Our catalogue sells small robot buggies and desktop arms to schools and makers. Buyers keep asking for something to pick up light objects with. We need a small servo-driven claw gripper, sold as a kit that pupils from about 12 build themselves and can take apart again. Teachers want the class to see how the motor's movement reaches the claw.

The usual load is a smooth 20 mm block (friction about 0.3). Our buggies stop well off line, so the claw must open wide. It must also leave the block on its own centre line, because the pupils' code assumes that it is there. Use is indoors and dry, in lessons, with picks that last a few seconds. A firm grip means twice the friction force that the weight needs.

The claw plugs into the host's servo header and bolts to any of our hosts.

| Need | Target or limit |
|---|---|
| Payload, one pick and place | 50 g, held firmly |
| Payload, longer holds | 25 g, held firmly |
| Opening between the tips | at least 100 mm |
| Gripped block off the centre line | at most 2 mm |
| Size closed, with mount, without lead | at most 120 x 80 x 45 mm |
| Mass | at most 65 g |
| Supply | 4.8 V, at most 3.4 W, 50 Hz pulses, three pins at 2.54 mm |
| Host's M3 holes | a pair 7 mm apart; 7.5 mm behind it a pair 12 mm apart; 6 mm behind that a row of three at 11.5 mm pitch |
| Assembly | hand tools, no glue or solder |
| Volume | 3,000 a year |
| Cost to us, complete | at most £6 |

## Design

## What a 50 g block asks of the tips

The block weighs 0.05 x 9.81 = 0.49 N. Two tips at a friction of 0.3, with twice the hold, must each press with 2 x 0.49 / (2 x 0.3) = 1.6 N. For 25 g it is 0.8 N. The long hold has to come from the motor's steady torque; the short pick may use its peak.

The header's pulses call for a positional servo. A standard one weighs about 40 g and would bring the claw to some 85 g, over the limit of 65. A 9 g micro servo gives 0.15 N m stalled and 0.05 N m steadily, and draws 0.7 A x 4.8 V = 3.4 W at stall. The claw is built round that torque.

## How the jaws move

The middle of each tip lies 52 mm ahead of its pivot, inside the 120 mm length.

| Layout | At the brief's limits | Verdict |
|---|---|---|
| One fixed jaw, one moving | to centre a 20 mm block, the fixed jaw stands 10 mm beside the line, with no room for error on that side | loses, the buggies stop well off line |
| Two sliding jaws on racks | needs 2 x 0.3 x 52 = 31 mm of guide so as not to jam, plus 50 mm of stroke: 81 mm | loses, it leaves nothing of the 80 mm width and needs more pieces |
| Two geared jaws, servo straight on one | 0.15 / 2 / 0.052 = 1.4 N a tip | loses, 1.6 N needed |
| Two geared jaws, 3:1 pinion | all 180° of the servo turns a jaw 60°: 96 mm open | loses, 100 mm needed |
| Two geared jaws, 2:1 pinion | 2.9 N a tip; 150° of servo turns a jaw 75°: 111 mm open | chosen |

The pinion turns one jaw, and that jaw's teeth turn the other the opposite way at 1:1. The teeth are offset so that the tips meet on the centre line.

## Keeping the pinion off the second jaw

A pinion midway between the jaws would mesh with both and lock them. The servo hangs crosswise under the claw with its case centred, which puts its shaft 5.3 mm to one side. The pinion then sits 18.2 mm from the driven jaw's pivot and 24.2 mm from the follower's. Its teeth pass the follower's by 24.2 - 13 - 7 = 4.2 mm.

## Clear sheet, and how thick

Moulds for five clear pieces might cost £12,000. That is £4 a kit in the first year, out of £6. Printed pieces come out cloudy and take hours a kit. Plywood is cheap but hides the gears. Laser-cut acrylic needs no moulds and shows the gears, so all five pieces come from one sheet.

The servo limits the thickness. Its gear tower stands 4 mm above its shoulder and the shaft ends at 7 mm. A 3 mm base would leave the tower in the pinion's way. A 6 mm base would leave 0.8 mm of spline in the pinion. With 5 mm the tower stays 1 mm below the surface and the spline enters 1.8 mm. Sheets are gauged to 4.85 to 5.05 mm to protect that hold.

| Piece | Material | Process |
|---|---|---|
| Base plate, cover plate | clear blue acrylic, 5 mm | laser; pilot holes drilled |
| Driven jaw, follower jaw | the same | laser; pivot bore drilled |
| Pinion | the same | laser |
| Servo with lead and plug | plastic case and gears | bought |
| Two M3 x 16, two M2 x 16, one M2 shoulder screw, M3 washer | zinc-plated steel | bought |

The chosen shop's laser cuts no hole under 0.7 of the sheet's thickness, 3.5 mm here. Pilots and jaw bores are therefore drilled, while the host's holes, at 3.6 mm, are cut with the outline.

## Teeth in acrylic

The teeth are module 1 at 20°: 12 on the pinion, and 24 on the wheel of which each jaw is a sector. A 14-tooth pinion would foul the servo's near screw, whose tip stands in the same layer 8.6 mm from the shaft.

At stall the tooth force is 0.15 / 0.006 = 25 N. The pinion's root sees about 25 / (5 x 1 x 0.245) = 20 MPa, perhaps 30 with the notch effect; cast acrylic breaks near 70. Repeated grips lower that, so the teeth's life at stall is to be tested. The centre distances are 0.2 mm wide, for 2 x 0.2 x tan 20° = 0.15 mm of backlash.

The spline's 21 teeth hold over 1.5 mm at full section. Their flanks see about 65 N / (21 x 1.5 x 0.25) = 8 MPa. The pinion's bore is cut 0.04 mm under the spline for a push fit; trial cuts must show that the laser can hold this.

A plain screw on top would pull the pinion down onto the base. The shoulder screw seats on the end of the shaft instead and stops 0.3 mm above the washer, so the pinion keeps its 0.2 mm below and above.

## Two screws that are pivots and spacers

Each jaw turns on an M3 screw in a 3.1 mm bore, without a bearing. At stall the pinion's push, the follower's reaction and the tip's force add up to about 36 N on the driven pivot: 36 / (3 x 5) = 2.4 MPa in the bore. The cover shares this load, and both plates' lobes cover the teeth at every angle.

Each pivot screw forms a thread in both plates. Its head pulls against the base while the two threads keep the plates 5.4 mm apart. Tightening therefore cannot squeeze the 5 mm jaws, and no nuts or spacers are needed at the pivots.

The servo's M2 screws bridge 4.3 mm between its lugs and the base and pull its shoulder against the plate. They stand 4.2 mm into the jaws' layer. The heel of each jaw is cut back to pass them by about 0.5 mm at full opening.

## Lead, assembly and service

The three-core lead leaves the servo near its bottom and runs back under the mounting tab. It crosses no moving joint.

1. Screw the servo under the base, snug only, and set it just short of its closed end.
2. Push the pinion on, down to a 0.2 mm feeler; draw the feeler out. Add washer and shoulder screw.
3. Start the pivot screws up through the base, where their threads hold them as pins.
4. Lay on the jaws with their tips closed.
5. Hold the cover down on a 0.4 mm feeler, drive the screws home and draw the feeler out.

The cover's access hole lets a screwdriver reach the pinion's screw. The hole is mirrored, so the cover also fits the other way up, though only one face has lead-ins for the screws. To change the servo, take these steps in reverse.

## Check against the brief

| Target | Verdict |
|---|---|
| 50 g, one pick | to be tested; needs 1.64 x 0.0524 = 0.086 N m before gear losses, over the steady 0.05 but under the peak 0.15 |
| 25 g, longer | to be tested; 0.95 N a tip before gear losses, 0.8 needed |
| Opening 100 mm | met, 111 mm |
| Centred within 2 mm | to be tested; backlash and bore play give about 1 mm at a tip, and the laser's taper adds to it |
| 120 x 80 x 45 mm | met, 107 x 70 x 39 mm with the screw tips |
| 65 g | met, about 55 g by estimate |
| Supply | pulses and pins met; power not shown, as 0.7 x 4.8 = 3.36 W at stall is only 1% under the limit: the supplier must guarantee the current |
| Host's holes | met, all seven |
| Hand tools | met with two screwdrivers and two feelers; how often the acrylic threads can be remade is to be tested |
| 3,000 a year | not shown; needs simple drill jigs and no moulds, but 24,000 drilled holes: the shop's laser and drilling hours are to be worked out |
| £6 | not costed; one sheet, no moulds, no bearings and no nuts serve it, but quotes are needed before release |

Weak spots still open:

- At steady torque a 50 g block is at the point of slipping. A lower battery voltage also weakens the grip. How long the servo bears more torque is to be tested at the host's lowest voltage.
- The tips are bare and tilt about 12° on a 20 mm block, so they touch it along one edge and it can turn. Their faces must be cut at that angle.
- Only the host's command limits opening. At about 155° of servo the pinion strikes the end of the driven jaw's teeth, so the base plate needs a stop before that.
- Only 1.1 mm of acrylic stands outside the rear corner holes, and acrylic fingers can snap in a fall. The tab must be widened, and the fingers drop-tested and thickened if they break.
- Two screws alone hold the cover, so its rear edge can be pressed down onto the pinion. A spacer must be added between the plates there.

design.py (build123d, millimetres) builds the pieces and their assembly, and ends with product, the parts list, where each made piece names the folder of its shop programs. Its other words: bodies: what moves as one, the first standing still; joins: how the copies of a body hold; joints: a tree, each at 0 in the pose drawn; stops: copies that meet at the end of a range; couples: gears, screws, belts and cables; cables: drawn only; order: each copy with the way it comes from, and how far; show: about six seconds of the product at work; stands: false if it is held, hung or bolted down; mounted: what a wall, door or bench holds; carries: the load of its use; yearly: how many are made in a year; spec: the ratings, loads, sizes and flows of such a product; drives: what moves each axis; tools: tool points with their payload.

FILE: design.py
"""Two-jaw gripper of laser-cut acrylic, worked by one 9 g servo.

The tips point to -x, the mounting tab to +x; the origin lies midway between the pivots, level with the servo's bottom.
"""

import math

from build123d import *


# Sheet and stack
SHEET = 5
SHEET_LIMITS = (4.85, 5.05)  # sheets are gauged, so that the pinion keeps its hold on the spline and its room under the screw
END_PLAY = 0.4  # of the jaws; each pivot screw has a thread in both plates, and so keeps them apart when it is tight
LEAD_IN = 0.3  # on the side of a hole where its screw enters
# This shop's laser cuts no hole under 0.7 x the sheet, so the jaws' bores and the screws' pilots are drilled

# Gears: 20 degree involute teeth, 2:1 from the servo to the jaws
MODULE = 1
PRESSURE_ANGLE = 20
JAW_TEETH = 24  # of the whole wheel that each sector is part of
PINION_TEETH = 12
MESH_PLAY = 0.2  # added to each centre distance, for 0.15 of backlash
RATIO = JAW_TEETH / PINION_TEETH
TOOTH_STEP = 360 / JAW_TEETH
SECTOR_R = MODULE * (JAW_TEETH / 2 + 1)
PINION_R = MODULE * (PINION_TEETH / 2 + 1)

# Servo of the SG90 pattern, 29.7 high to the end of its spline; z from its bottom, y from the middle of its case
SERVO_L = 22.8
SERVO_W = 12.2
SERVO_H = 22.7  # to the shoulder that bears on the base plate
SERVO_CORNER_R = 0.8
CAP_H = 6.4
CAP_BEVEL = 0.6
SEAM = 0.25
COLUMN_PITCH = 9  # of the grooves that set off the corner columns on each end
CATCH_W, CATCH_H, CATCH_PITCH, CATCH_Z = 2.6, 1.7, 4.4, 4.5  # two recesses in the cap's near end
LUG_SPAN = 32.3
LUG_Z = 15.9
LUG_T = 2.5
LUG_PITCH = 27.8
LUG_HOLE = 2.2
LUG_SLOT = 1.2
SHAFT_Y = 5.3
TOWER_D = 11.6
TOWER_H = 4
IDLER_D = 5.6  # the small round beside the gear tower
IDLER_OFFSET = 6.6
BUSH_DEPTH = 4
BUSH_PLAY = 0.1
CASE_SCREW_D = 2.2  # heads of the four case screws, which stand in reliefs at the cap's corners
CASE_SCREW_INSET = 1.3
CASE_SCREW_SINK = 1
SPLINE_D = 4.8
SPLINE_TEETH = 21
SPLINE_DEPTH = 0.25
SPLINE_LAND = 0.18
SPLINE_H = 3  # above the tower
SPLINE_L = 2.6  # of its grooves
SPLINE_GRIP = 0.04  # the pinion's bore is so much under the spline: a push fit, whose serrations carry the torque
SPLINE_HOLE_D, SPLINE_HOLE_DEPTH = 1.6, 5  # for the spline screw

# Lead and its three-way socket at 2.54 mm pitch
WIRE_D = 1.2
PLUG_L, PLUG_W, PLUG_T = 14, 7.9, 2.7
PLUG_PITCH = 2.54
PLUG_KEY = 0.7  # two bevelled edges key it
PLUG_WIRE_DEPTH = 3
PLUG_AT = (74, -44)  # where the lead enters it
LEAD_Z = 4
LEAD_WAY = [(18.7, 15.8, 45), (23.2, 17.7, 0), (29, 16.3, -26), (36, 12.9, -22), (58, 6.2, -17)]  # x, y and heading under the tab
LEAD_LOOP = [(88, -5, -35), (102, -28, -90), (86, -44, 180)]

# Screws to ISO 7045 (thread, head diameter, head height) and the ISO 7089 M3 washer
M3, M2 = (3, 5.6, 2.4), (2, 4, 1.6)
M3_PITCH, M2_PITCH = 0.5, 0.4
M3_PILOT, M2_PILOT = 2.7, 1.7  # wide, as acrylic splits; the screws form their own thread, whose friction locks them
PIVOT_SCREW_L = 16
SERVO_SCREW_L = 16
SPLINE_SCREW_L = 4  # of its thread
STEP_D, STEP_L = 3, 4  # the spline screw's shoulder: it is tightened on the shaft's end, centres the washer and leaves it free
WASHER_BORE, WASHER_D, WASHER_T = 3.2, 7, 0.5

# Axes
PIVOT_Y = (MODULE * JAW_TEETH + MESH_PLAY) / 2
PINION_CENTRES = MODULE * (JAW_TEETH + PINION_TEETH) / 2 + MESH_PLAY
SERVO_X = math.sqrt(PINION_CENTRES**2 - (PIVOT_Y - SHAFT_Y) ** 2)
PIVOTS = [(0, PIVOT_Y), (0, -PIVOT_Y)]
LUG_SCREWS = [(SERVO_X, LUG_PITCH / 2), (SERVO_X, -LUG_PITCH / 2)]
SERVO_SWING = 150  # of the servo's 180 degrees, just short of where the sector's teeth end; the gripper is 125 wide at 135
JAW_SWING = SERVO_SWING / RATIO
BASE_Z = SERVO_H
JAW_Z = BASE_Z + SHEET + END_PLAY / 2
COVER_Z = BASE_Z + 2 * SHEET + END_PLAY
SHAFT_END_Z = SERVO_H + TOWER_H + SPLINE_H
PINION_Z = JAW_Z  # midway between the plates

# Outline that both plates share; all its facets lie at 45 degrees
FRONT_X = -13.3
NOTCH_Y = 5
NOTCH_DEPTH = 2.1
LOBE_Y = 24.9
LOBE_FACET = 7.6
LOBE_REAR_X = 5.6
WAIST_Y = 18
REAR_X = 28.3
ACCESS_D = 7.6  # takes the washer; mirrored, as the cover is symmetric

# Base plate
TAB_Y = 14.4
TAB_END_X = 49.8
TAB_CORNER_R = 3.5
TAB_HOLE_D = 3.6
TAB_ROWS = [(31.5, 2, 7), (39, 2, 12), (45, 3, 11.5)]  # x, holes, pitch
KEYHOLE_PLAY = 0.4  # round the servo's gear tower

# Jaw, closed, with its pivot at the origin and the gripper's centre line at y = -PIVOT_Y
JAW_BORE_D = 3.1  # runs on the M3 pivot screw
TIP_X = -56.6
TIP_L = 8.4
SERRATIONS = 6
SERRATION_W = 1.2
SERRATION_DEPTH = 0.45
NOSE = (-57, -5.6)
KNUCKLE = (-36.9, 19.1)
SHOULDER = (-11.1, 22.9)
HEEL = (2.4, 15.1)  # swings past the servo screw
HEEL_NICK = (4.3, 11.4)  # the follower's last tooth stands out from here
PALM = (-31.9, 4.5)
THROAT = (-21.7, 4.1)
CHIN = (-19.6, -3)
WINDOW = [(-13.9, 17.1), (-36.8, 13.8), (-34, 9.7), (-19.1, 8.7)]
FINGER_OUTER_R, FINGER_INNER_R = 150, 65
ARM_OUTER_R, ARM_INNER_R = 220, 60
WINDOW_OUTER_R, WINDOW_INNER_R = 220, 80
SECTOR_START = -135  # degrees from +x
DRIVEN_SECTOR_END, FOLLOWER_SECTOR_END = 71, 65.5
DRIVEN_GAPS, FOLLOWER_GAPS = 14, 13
DRIVEN_FIRST_GAP = SECTOR_START + TOOTH_STEP / 4  # a quarter step each way brings the tips together on the centre line
FOLLOWER_FIRST_GAP = DRIVEN_FIRST_GAP + TOOTH_STEP / 2
RING_D = 8.2  # engraved; tells the driven jaw and its upper side
RING_W, RING_DEPTH = 0.15, 0.3

# The pinion stands with a gap toward a tooth of the driven jaw
MESH_ANGLE = math.degrees(math.atan2(SHAFT_Y - PIVOT_Y, SERVO_X))
PINION_TURN = MESH_ANGLE + 180 - RATIO * ((DRIVEN_FIRST_GAP + TOOTH_STEP / 2 - MESH_ANGLE) % TOOTH_STEP)

ON_FLOOR = (Align.CENTER, Align.CENTER, Align.MIN)


def polar(radius, degrees):
    return (radius * math.cos(math.radians(degrees)), radius * math.sin(math.radians(degrees)))


def tooth_gap(teeth):
    """One gap of a wheel, on +x: flanks of two arcs on the involute, and a full round root."""
    pitch_r = MODULE * teeth / 2
    base_r = pitch_r * math.cos(math.radians(PRESSURE_ANGLE))
    root_r, outer_r = pitch_r - 1.25 * MODULE, pitch_r + 1.2 * MODULE

    def involute(r):
        roll = math.acos(min(base_r / r, 1))
        return math.degrees(math.tan(roll) - roll)

    def flank(r, side):
        return polar(r, side * (90 / teeth - involute(pitch_r) + involute(r)))

    foot_r = min(base_r, root_r + 0.55 * MODULE)  # under the base circle the flank runs radially
    with BuildSketch(mode=Mode.PRIVATE) as gap:
        with BuildLine():
            ThreePointArc(flank(foot_r, -1), (root_r, 0), flank(foot_r, 1))
            for side in (-1, 1):
                if foot_r < base_r:
                    Line(flank(foot_r, side), flank(base_r, side))
                for low, high in ((base_r, pitch_r), (pitch_r, outer_r)):
                    ThreePointArc(flank(low, side), flank((low + high) / 2, side), flank(high, side))
            Polyline(flank(outer_r, -1), (outer_r + MODULE / 2, 0), flank(outer_r, 1))
        make_face()
    return gap.sketch


def spline_section(diameter):
    """The 21-tooth output spline of a 9 g servo."""
    step, tip_r, root_r = 360 / SPLINE_TEETH, diameter / 2, diameter / 2 - SPLINE_DEPTH
    land = math.degrees(SPLINE_LAND / diameter)
    tooth = [(tip_r, -land), (tip_r, land), (root_r, step / 2 - land), (root_r, step / 2 + land)]
    with BuildSketch(mode=Mode.PRIVATE) as section:
        Polygon(*[polar(r, k * step + angle) for k in range(SPLINE_TEETH) for r, angle in tooth], align=None)
    return section.sketch


def plate_outline():
    """Two faceted lobes round the pivots, and the waist over the servo."""
    half = [
        (REAR_X, TAB_Y),
        (REAR_X - (WAIST_Y - TAB_Y), WAIST_Y),
        (LOBE_REAR_X + (LOBE_Y - WAIST_Y), WAIST_Y),
        (LOBE_REAR_X, LOBE_Y),
        (FRONT_X + LOBE_FACET, LOBE_Y),
        (FRONT_X, LOBE_Y - LOBE_FACET),
        (FRONT_X, NOTCH_Y),
        (FRONT_X + NOTCH_DEPTH, NOTCH_Y - NOTCH_DEPTH),
    ]
    with BuildSketch(mode=Mode.PRIVATE) as outline:
        Polygon(*half, *[(x, -y) for x, y in reversed(half)], align=None)
    return outline.sketch


def jaw_outline(heel, sector_end, first_gap, gaps):
    """Toothed sector, bent arm with its window, and serrated tip."""
    gap = tooth_gap(JAW_TEETH)
    tip_outer, tip_inner = (TIP_X, -PIVOT_Y), (TIP_X + TIP_L, -PIVOT_Y)
    first, last = polar(SECTOR_R, SECTOR_START), polar(SECTOR_R, sector_end)
    serration_r = (SERRATION_W**2 / 4 + SERRATION_DEPTH**2) / (2 * SERRATION_DEPTH)
    with BuildSketch(mode=Mode.PRIVATE) as outline:
        with BuildLine():
            ThreePointArc(first, (SECTOR_R, 0), last)
            Polyline(last, *heel, SHOULDER)
            RadiusArc(KNUCKLE, SHOULDER, ARM_OUTER_R)
            RadiusArc(NOSE, KNUCKLE, FINGER_OUTER_R)
            Polyline(NOSE, tip_outer, tip_inner)
            RadiusArc(tip_inner, PALM, FINGER_INNER_R)
            RadiusArc(PALM, THROAT, ARM_INNER_R)
            Polyline(THROAT, CHIN, first)
        make_face()
        with BuildLine():
            RadiusArc(WINDOW[1], WINDOW[0], WINDOW_OUTER_R)
            Line(WINDOW[1], WINDOW[2])
            RadiusArc(WINDOW[2], WINDOW[3], WINDOW_INNER_R)
            Line(WINDOW[3], WINDOW[0])
        make_face(mode=Mode.SUBTRACT)
        with PolarLocations(0, gaps, first_gap, gaps * TOOTH_STEP):
            add(gap, mode=Mode.SUBTRACT)
        with Locations((TIP_X + TIP_L / 2, -PIVOT_Y + SERRATION_DEPTH - serration_r)):
            with GridLocations(TIP_L / SERRATIONS, 0, SERRATIONS, 1):
                Circle(serration_r, mode=Mode.SUBTRACT)
    return outline.sketch


def underside(points):
    """Places on a piece's lower face, for holes that are drilled from there."""
    return [Location((x, y, 0), (180, 0, 0)) for x, y in points]


def tab_holes():
    return [(x, (k - (count - 1) / 2) * pitch) for x, count, pitch in TAB_ROWS for k in range(count)]


def make_base_plate():
    outline = plate_outline()
    with BuildPart() as base:
        with BuildSketch() as plan:
            add(outline)
            with Locations((REAR_X, 0)):
                Rectangle(TAB_END_X - REAR_X, 2 * TAB_Y, align=(Align.MIN, Align.CENTER))
            fillet(plan.vertices().group_by(Axis.X)[-1], TAB_CORNER_R)
            with Locations((SERVO_X, SHAFT_Y)):  # keyhole for the gear tower of a 9 g servo
                Circle((TOWER_D + KEYHOLE_PLAY) / 2, mode=Mode.SUBTRACT)
            with Locations((SERVO_X, SHAFT_Y - IDLER_OFFSET)):
                Circle((IDLER_D + KEYHOLE_PLAY) / 2, mode=Mode.SUBTRACT)
            with Locations(*tab_holes()):
                Circle(TAB_HOLE_D / 2, mode=Mode.SUBTRACT)
        extrude(amount=SHEET)
        with Locations(*underside(PIVOTS)):  # the pivot screws stand fast in their own threads, with their heads drawn against the plate
            CounterSinkHole(M3_PILOT / 2, M3_PILOT / 2 + LEAD_IN, SHEET, 90)
        with Locations(*underside(LUG_SCREWS)):  # at the lug pitch of a 9 g servo; the screws draw its shoulder against the plate
            CounterSinkHole(M2_PILOT / 2, M2_PILOT / 2 + LEAD_IN, SHEET, 90)
    return base.part


def make_cover_plate():
    outline = plate_outline()
    with BuildPart() as cover:
        with BuildSketch():
            add(outline)
            with Locations((SERVO_X, SHAFT_Y), (SERVO_X, -SHAFT_Y)):
                Circle(ACCESS_D / 2, mode=Mode.SUBTRACT)
        extrude(amount=SHEET)
        with Locations(*underside(PIVOTS)):
            CounterSinkHole(M3_PILOT / 2, M3_PILOT / 2 + LEAD_IN, SHEET, 90)
    return cover.part


def make_driven_jaw():
    outline = jaw_outline([HEEL], DRIVEN_SECTOR_END, DRIVEN_FIRST_GAP, DRIVEN_GAPS)
    with BuildPart() as jaw:
        extrude(outline, amount=SHEET, dir=(0, 0, 1))
        with Locations(*underside([(0, 0)])):
            CounterSinkHole(JAW_BORE_D / 2, JAW_BORE_D / 2 + LEAD_IN, SHEET, 90)
        with BuildSketch(Plane.XY.offset(SHEET)):
            Circle((RING_D + RING_W) / 2)
            Circle((RING_D - RING_W) / 2, mode=Mode.SUBTRACT)
        extrude(amount=-RING_DEPTH, mode=Mode.SUBTRACT)
    return jaw.part


def make_follower_jaw():
    outline = mirror(jaw_outline([HEEL_NICK, HEEL], FOLLOWER_SECTOR_END, FOLLOWER_FIRST_GAP, FOLLOWER_GAPS), Plane.XZ)
    with BuildPart() as jaw:
        extrude(outline, amount=SHEET, dir=(0, 0, 1))
        with Locations(*underside([(0, 0)])):
            CounterSinkHole(JAW_BORE_D / 2, JAW_BORE_D / 2 + LEAD_IN, SHEET, 90)
    return jaw.part


def make_pinion():
    gap, bore = tooth_gap(PINION_TEETH), spline_section(SPLINE_D - SPLINE_GRIP)
    with BuildPart() as pinion:
        with BuildSketch():
            Circle(PINION_R)
            with PolarLocations(0, PINION_TEETH):
                add(gap, mode=Mode.SUBTRACT)
            add(bore, mode=Mode.SUBTRACT)  # serrated
        extrude(amount=SHEET)
    return pinion.part


def make_servo_case():
    """Bottom cap, middle case and gear cover with its lugs; motor, gears, potentiometer and board are inside."""
    with BuildPart() as case:
        with BuildSketch():
            RectangleRounded(SERVO_W, SERVO_L, SERVO_CORNER_R)
        extrude(amount=SERVO_H)
        chamfer(case.edges().group_by(Axis.Z)[0], CAP_BEVEL)
        with BuildSketch(Plane.XY.offset(CAP_H), Plane.XY.offset(LUG_Z - SEAM)):
            Rectangle(SERVO_W + 1, SERVO_L + 1)
            RectangleRounded(SERVO_W - 2 * SEAM, SERVO_L - 2 * SEAM, SERVO_CORNER_R, mode=Mode.SUBTRACT)
        extrude(amount=SEAM, mode=Mode.SUBTRACT)
        with GridLocations(COLUMN_PITCH, SERVO_L, 2, 2):
            Box(2 * SEAM, 2 * SEAM, LUG_Z, align=ON_FLOOR, mode=Mode.SUBTRACT)
        with Locations((0, -SERVO_L / 2, CATCH_Z)):
            with GridLocations(CATCH_PITCH, 0, 2, 1):
                Box(CATCH_W, 2 * SEAM, CATCH_H, mode=Mode.SUBTRACT)
        with BuildSketch(Plane.XY.offset(LUG_Z)):
            RectangleRounded(SERVO_W, LUG_SPAN, SERVO_CORNER_R)
            with GridLocations(0, LUG_PITCH, 1, 2):
                Circle(LUG_HOLE / 2, mode=Mode.SUBTRACT)
            with GridLocations(0, LUG_SPAN, 1, 2):
                Rectangle(LUG_SLOT, LUG_SPAN - LUG_PITCH, mode=Mode.SUBTRACT)
        extrude(amount=LUG_T)
        for y, diameter in ((SHAFT_Y, TOWER_D), (SHAFT_Y - IDLER_OFFSET, IDLER_D)):
            with BuildPart() as tower:
                with Locations((0, y, SERVO_H)):
                    Cylinder(diameter / 2, TOWER_H, align=ON_FLOOR)
                chamfer(tower.edges().group_by(Axis.Z)[-1], LEAD_IN)
        with Locations((0, SHAFT_Y, SERVO_H + TOWER_H)):
            Hole((SPLINE_D + BUSH_PLAY) / 2, BUSH_DEPTH)
        with Locations((0, SERVO_L / 2, LEAD_Z)):  # the lead's notch in the cap
            Box(3 * WIRE_D + 0.4, 2 * WIRE_D, WIRE_D + 0.4, mode=Mode.SUBTRACT)
        with BuildSketch():  # reliefs at the cap's corners
            with GridLocations(SERVO_W, SERVO_L, 2, 2):
                RectangleRounded(4 * CASE_SCREW_INSET, 4 * CASE_SCREW_INSET, CASE_SCREW_INSET)
        extrude(amount=CASE_SCREW_SINK, mode=Mode.SUBTRACT)
        with BuildPart() as heads:  # of the case screws, cross-recessed
            with GridLocations(SERVO_W - 2 * CASE_SCREW_INSET, SERVO_L - 2 * CASE_SCREW_INSET, 2, 2):
                Cylinder(CASE_SCREW_D / 2, CASE_SCREW_SINK, align=ON_FLOOR)
                fillet(heads.edges().group_by(Axis.Z)[0], SEAM)
                for turn in (0, 90):
                    Box(0.6 * CASE_SCREW_D, SEAM, CASE_SCREW_SINK, rotation=(0, 0, turn), mode=Mode.SUBTRACT)
    return case.part


def make_servo_output():
    """The output shaft, from the floor of its bush."""
    length = BUSH_DEPTH + SPLINE_H
    section = spline_section(SPLINE_D)
    with BuildPart() as output:
        Cylinder(SPLINE_D / 2, length, align=ON_FLOOR)
        chamfer(output.edges().group_by(Axis.Z)[-1], LEAD_IN)
        with BuildSketch(Plane.XY.offset(length)):
            Circle(SPLINE_D)
            add(section, mode=Mode.SUBTRACT)
        extrude(amount=-SPLINE_L, mode=Mode.SUBTRACT)
        with Locations((0, 0, length)):
            Hole(SPLINE_HOLE_D / 2, SPLINE_HOLE_DEPTH)
    return output.part


def make_servo_plug():
    """The wires enter at y = 0, the host's pins at the other end."""
    with BuildPart() as plug:
        Box(PLUG_W, PLUG_L, PLUG_T, align=(Align.CENTER, Align.MAX, Align.MIN))
        chamfer(plug.edges().filter_by(Axis.Y).group_by(Axis.Z)[0], PLUG_KEY)
        for y, size, depth in ((0, 0.65 * PLUG_PITCH, PLUG_WIRE_DEPTH), (-PLUG_L, 0.4 * PLUG_PITCH, PLUG_L / 2.5)):
            with Locations((0, y, PLUG_T / 2)):
                with GridLocations(PLUG_PITCH, 0, 3, 1):
                    Box(size, 2 * depth, size, mode=Mode.SUBTRACT)
        with Locations((0, -0.65 * PLUG_L, PLUG_T)):  # windows of the contacts' latches
            with GridLocations(PLUG_PITCH, 0, 3, 1):
                Box(0.6 * PLUG_PITCH, PLUG_PITCH, PLUG_KEY, mode=Mode.SUBTRACT)
    return plug.part


def pan_screw(size, length):
    """ISO 7045, with its head on z = 0."""
    d, head_d, head_h = size
    with BuildPart() as screw:
        Cylinder(head_d / 2, head_h, align=ON_FLOOR)
        fillet(screw.edges().group_by(Axis.Z)[-1], 0.55 * head_h)
        Cylinder(d / 2, length, align=(Align.CENTER, Align.CENTER, Align.MAX))
        chamfer(screw.edges().group_by(Axis.Z)[0], 0.12 * d)
        with Locations((0, 0, -length)):  # the cupped end of a rolled thread
            Cone(0.28 * d, 0.1 * d, 0.1 * d, align=ON_FLOOR, mode=Mode.SUBTRACT)
        with BuildSketch(Plane.XZ, Plane.YZ):
            Polygon((-d / 2, head_h), (-d / 6, head_h / 3), (d / 6, head_h / 3), (d / 2, head_h), align=None)
        extrude(amount=d / 8, both=True, mode=Mode.SUBTRACT)
    return screw.part


def make_pivot_screw():
    return pan_screw(M3, PIVOT_SCREW_L)


def make_servo_screw():
    return pan_screw(M2, SERVO_SCREW_L)


def make_spline_screw():
    """A shoulder screw, so that tightening it cannot draw the pinion onto the base plate."""
    plain = pan_screw(M2, STEP_L + SPLINE_SCREW_L)
    with BuildPart() as screw:
        add(plain)
        Cylinder(STEP_D / 2, STEP_L, align=(Align.CENTER, Align.CENTER, Align.MAX))
    return screw.part


def make_washer():
    with BuildPart() as washer:
        Cylinder(WASHER_D / 2, WASHER_T, align=ON_FLOOR)
        Hole(WASHER_BORE / 2)
    return washer.part


def wire(place):
    """One core of the flat lead, at place -1, 0 or 1 across it: out of the servo's far end, back under the tab, down to the plug."""
    way = [  # x, y, z, heading, distance between the cores
        (SERVO_X, SERVO_L / 2 - WIRE_D, LEAD_Z, 90, WIRE_D),
        (SERVO_X, SERVO_L / 2, LEAD_Z, 90, WIRE_D),
        *[(x, y, LEAD_Z, heading, WIRE_D) for x, y, heading in LEAD_WAY],
        *[(x, y, PLUG_T / 2, heading, WIRE_D) for x, y, heading in LEAD_LOOP],
        (*PLUG_AT, PLUG_T / 2, 180, PLUG_PITCH),
        (PLUG_AT[0] - PLUG_WIRE_DEPTH, PLUG_AT[1], PLUG_T / 2, 180, PLUG_PITCH),
    ]
    through = []
    for x, y, z, heading, pitch in way:
        dx, dy = polar(place * pitch, heading + 90)
        through.append(["frame", [x + dx, y + dy, z], [*polar(1, heading), 0]])
    return through


if __name__ == "__main__":
    pivot_screw, servo_screw = make_pivot_screw(), make_servo_screw()
    assembly = Compound(children=[
        Location((0, 0, BASE_Z)) * make_base_plate(),  # Base plate-1
        Location((0, 0, COVER_Z)) * make_cover_plate(),  # Cover plate-1
        Location((0, PIVOT_Y, JAW_Z)) * make_driven_jaw(),  # Driven jaw-1
        Location((0, -PIVOT_Y, JAW_Z)) * make_follower_jaw(),  # Follower jaw-1
        Location((SERVO_X, SHAFT_Y, PINION_Z), (0, 0, PINION_TURN)) * make_pinion(),  # Pinion-1
        Location((SERVO_X, 0, 0)) * make_servo_case(),  # Servo case-1
        Location((SERVO_X, SHAFT_Y, SERVO_H + TOWER_H - BUSH_DEPTH), (0, 0, PINION_TURN)) * make_servo_output(),  # Servo output-1
        Location((*PLUG_AT, 0), (0, 0, -90)) * make_servo_plug(),  # Servo plug-1
        Location((SERVO_X, SHAFT_Y, PINION_Z + SHEET)) * make_washer(),  # Washer-1
        Location((SERVO_X, SHAFT_Y, SHAFT_END_Z + STEP_L)) * make_spline_screw(),  # Spline screw-1
        *[Location((x, y, BASE_Z), (180, 0, 0)) * pivot_screw for x, y in PIVOTS],  # Pivot screw
        *[Location((x, y, LUG_Z), (180, 0, 0)) * servo_screw for x, y in LUG_SCREWS],  # Servo screw
    ])

ACRYLIC = {"material": "acrylic", "finish": "#5878e6 clear"}
PLATED = {"material": "cold-heading steel C10C", "finish": "zinc steel"}
STALL_TORQUE, STEADY_TORQUE = 0.15, 0.05  # N m, of the servo at 4.8 V
SERVO = f"hobby servo micro 9 g, SG90 pattern, 180 deg, plastic gears, 3 to 6 V, {STALL_TORQUE} N m"
UP, DOWN = [0, 0, 1], [0, 0, -1]

product = {
    "name": "Servo gripper",
    "yearly": 3000,
    "pieces": {
        "Base plate": {"folder": "base_plate", **ACRYLIC},
        "Cover plate": {"folder": "cover_plate", **ACRYLIC},
        "Driven jaw": {"folder": "driven_jaw", **ACRYLIC},
        "Follower jaw": {"folder": "follower_jaw", **ACRYLIC},
        "Pinion": {"folder": "pinion", **ACRYLIC},
        "Servo case": {"bought": SERVO, "material": "ABS", "finish": "#10186e plastic", "grams": 8.7},
        "Servo output": {"bought": SERVO, "material": "acetal (POM)", "finish": "white plastic", "grams": 0.3},
        "Servo plug": {"bought": "servo plug, three-way socket at 2.54 mm, keyed, 3 A", "material": "PA6", "finish": "black plastic", "grams": 0.4},
        "Washer": {"bought": "ISO7089 M3"},
        "Spline screw": {"bought": f"cross-recess shoulder screw M2 x {SPLINE_SCREW_L}, shoulder {STEP_D} x {STEP_L}, forms its thread in the acetal", **PLATED, "grams": 0.4,
                         "threads": [{"male": True, "d": M2[0], "pitch": -M2_PITCH, "from": [0, 0, -STEP_L], "to": [0, 0, -STEP_L - SPLINE_SCREW_L]}]},
        "Pivot screw": {"bought": f"cross-recess pan screw M3 x {PIVOT_SCREW_L}, forms its thread in the acrylic", **PLATED, "grams": 1.2,
                        "threads": [{"male": True, "d": M3[0], "pitch": -M3_PITCH, "from": [0, 0, 0], "to": [0, 0, -PIVOT_SCREW_L]}]},
        "Servo screw": {"bought": f"cross-recess pan screw M2 x {SERVO_SCREW_L}, forms its thread in the acrylic", **PLATED, "grams": 0.5,
                        "threads": [{"male": True, "d": M2[0], "pitch": -M2_PITCH, "from": [0, 0, 0], "to": [0, 0, -SERVO_SCREW_L]}]},
    },
    "bodies": {
        "frame": ["Base plate-1", "Cover plate-1", "Servo case-1", "Servo plug-1", "Pivot screw-1", "Pivot screw-2", "Servo screw-1", "Servo screw-2"],
        "pinion": ["Servo output-1", "Pinion-1", "Washer-1", "Spline screw-1"],
        "driven jaw": ["Driven jaw-1"],
        "follower jaw": ["Follower jaw-1"],
    },
    "joins": [["Pinion-1", "Servo output-1", "press"]],  # a push fit; the plates shut the pinion in, as they do the jaws
    "joints": [
        {"name": "servo", "type": "hinge", "on": "frame", "moves": "pinion", "at": [SERVO_X, SHAFT_Y, PINION_Z], "axis": UP, "range": [0, SERVO_SWING]},
        {"name": "driven jaw", "type": "hinge", "on": "frame", "moves": "driven jaw", "at": [0, PIVOT_Y, JAW_Z], "axis": DOWN, "range": [0, JAW_SWING]},
        {"name": "follower jaw", "type": "hinge", "on": "frame", "moves": "follower jaw", "at": [0, -PIVOT_Y, JAW_Z], "axis": UP, "range": [0, JAW_SWING]},
    ],
    "couples": [
        {"follows": "driven jaw", "drive": "servo", "ratio": 1 / RATIO, "between": ["Driven jaw-1", "Pinion-1"]},
        {"follows": "follower jaw", "drive": "driven jaw", "ratio": 1, "between": ["Follower jaw-1", "Driven jaw-1"]},
    ],
    "stops": [{"joint": "servo", "at": 0, "between": ["Driven jaw-1", "Follower jaw-1"]}],
    # The servo stalls at 0.15 N m and turns 60 degrees in 0.12 s at 4.8 V; stalled, each tip presses with 2.9 N, less what the gears lose.
    # A third of the stall torque is its rating for steady use: 0.95 N at each tip before losses, which holds 25 g firmly; 50 g is at the point of slipping.
    # A firm grip on 50 g takes 0.09 N m, over rated and under peak, and is for the seconds of one pick and place.
    "drives": [{"joint": "servo", "by": ["Servo case-1", "Servo output-1"], "rated": STEADY_TORQUE, "peak": STALL_TORQUE, "speed": 500, "brake": False}],
    "tools": [{"on": "Driven jaw-1", "at": [TIP_X + TIP_L / 2, 0, JAW_Z + SHEET / 2], "payload_kg": 0.05}],
    # One rail: 3 to 6 V from the host's servo header, 0.1 to 0.5 A running and 0.7 A stalled, on red (plus) and brown (ground).
    # Orange carries the host's 50 Hz pulses to the servo's own board, which reads its potentiometer and drives its motor.
    # The cores are 28 AWG, good for 1.4 A. There is no brake, other sensor or stop button: the host cuts the rail.
    "cables": [
        {"d": WIRE_D, "finish": "#3a1410 plastic", "through": wire(1)},
        {"d": WIRE_D, "finish": "#d8140e plastic", "through": wire(0)},
        {"d": WIRE_D, "finish": "#f57a10 plastic", "through": wire(-1)},
    ],
    "order": [
        {"put": ["Base plate-1"]},
        {"put": ["Servo case-1", "Servo output-1", "Servo plug-1"], "from": DOWN, "travel": 15},
        {"put": ["Servo screw-1", "Servo screw-2"], "from": DOWN, "travel": 35},  # snug only, with the lead bent aside
        {"put": ["Pinion-1"], "from": UP, "travel": 10},  # the shaft's chamfer leads it on, and it stops on a feeler on the base, half as thick as the end play, which is then drawn out
        {"put": ["Washer-1"], "from": UP, "travel": 10},
        {"put": ["Spline screw-1"], "from": UP, "travel": 15},  # tightened with 0.02 N m once its shoulder meets the shaft
        # The pivot screws are now started in the base, which holds them up by their threads as pins for jaws and cover; they are listed where they are driven home
        {"put": ["Driven jaw-1"], "from": UP, "travel": 15},  # with the servo set to its closed position
        {"put": ["Follower jaw-1"], "from": UP, "travel": 15},
        {"put": ["Cover plate-1"], "from": UP, "travel": 15},  # its countersinks find the screws' tips; it is held down on a feeler that lies on the jaws and is as thick as their end play
        {"put": ["Pivot screw-1", "Pivot screw-2"], "from": DOWN, "travel": 40},  # driven on through the cover until their heads seat on the base; then the feeler is drawn out
    ],
    "show": [
        {"move": {"servo": SERVO_SWING}, "seconds": 1.5},
        {"move": {"servo": 30}, "seconds": 1.5},
        {"move": {"servo": 135}, "seconds": 1.5},
        {"move": {"servo": 0}, "seconds": 1.5},
    ],
    "carries": [{"on": ["Driven jaw-1", "Follower jaw-1"], "newtons": 0.5}],
    "stands": False,
    "mounted": ["Base plate-1"],
    "spec": {
        "grams": 55,
        "size": [None, None, COVER_Z + SHEET],  # closed, the gripper is 107 long and 70 wide without its lead
        "volts": 4.8,
        "watts": 3.4,  # stalled
        "loads": [{"joint": "servo", "newton_metres": STALL_TORQUE}],
        "work": [  # N mm, for both jaws, at a friction of 0.3 on the tips
            {"drive": "servo", "by": "motor", "out": "driven jaw", "travel": JAW_SWING, "newtons": 86, "rated": 1000 * STEADY_TORQUE},  # steadily: 0.8 N at each tip, a firm grip on 25 g
            {"drive": "servo", "by": "motor", "out": "driven jaw", "travel": JAW_SWING, "newtons": 170, "rated": 1000 * STALL_TORQUE},  # briefly, within the peak torque: 1.6 N holds the 50 g twice over
        ],
    },
}
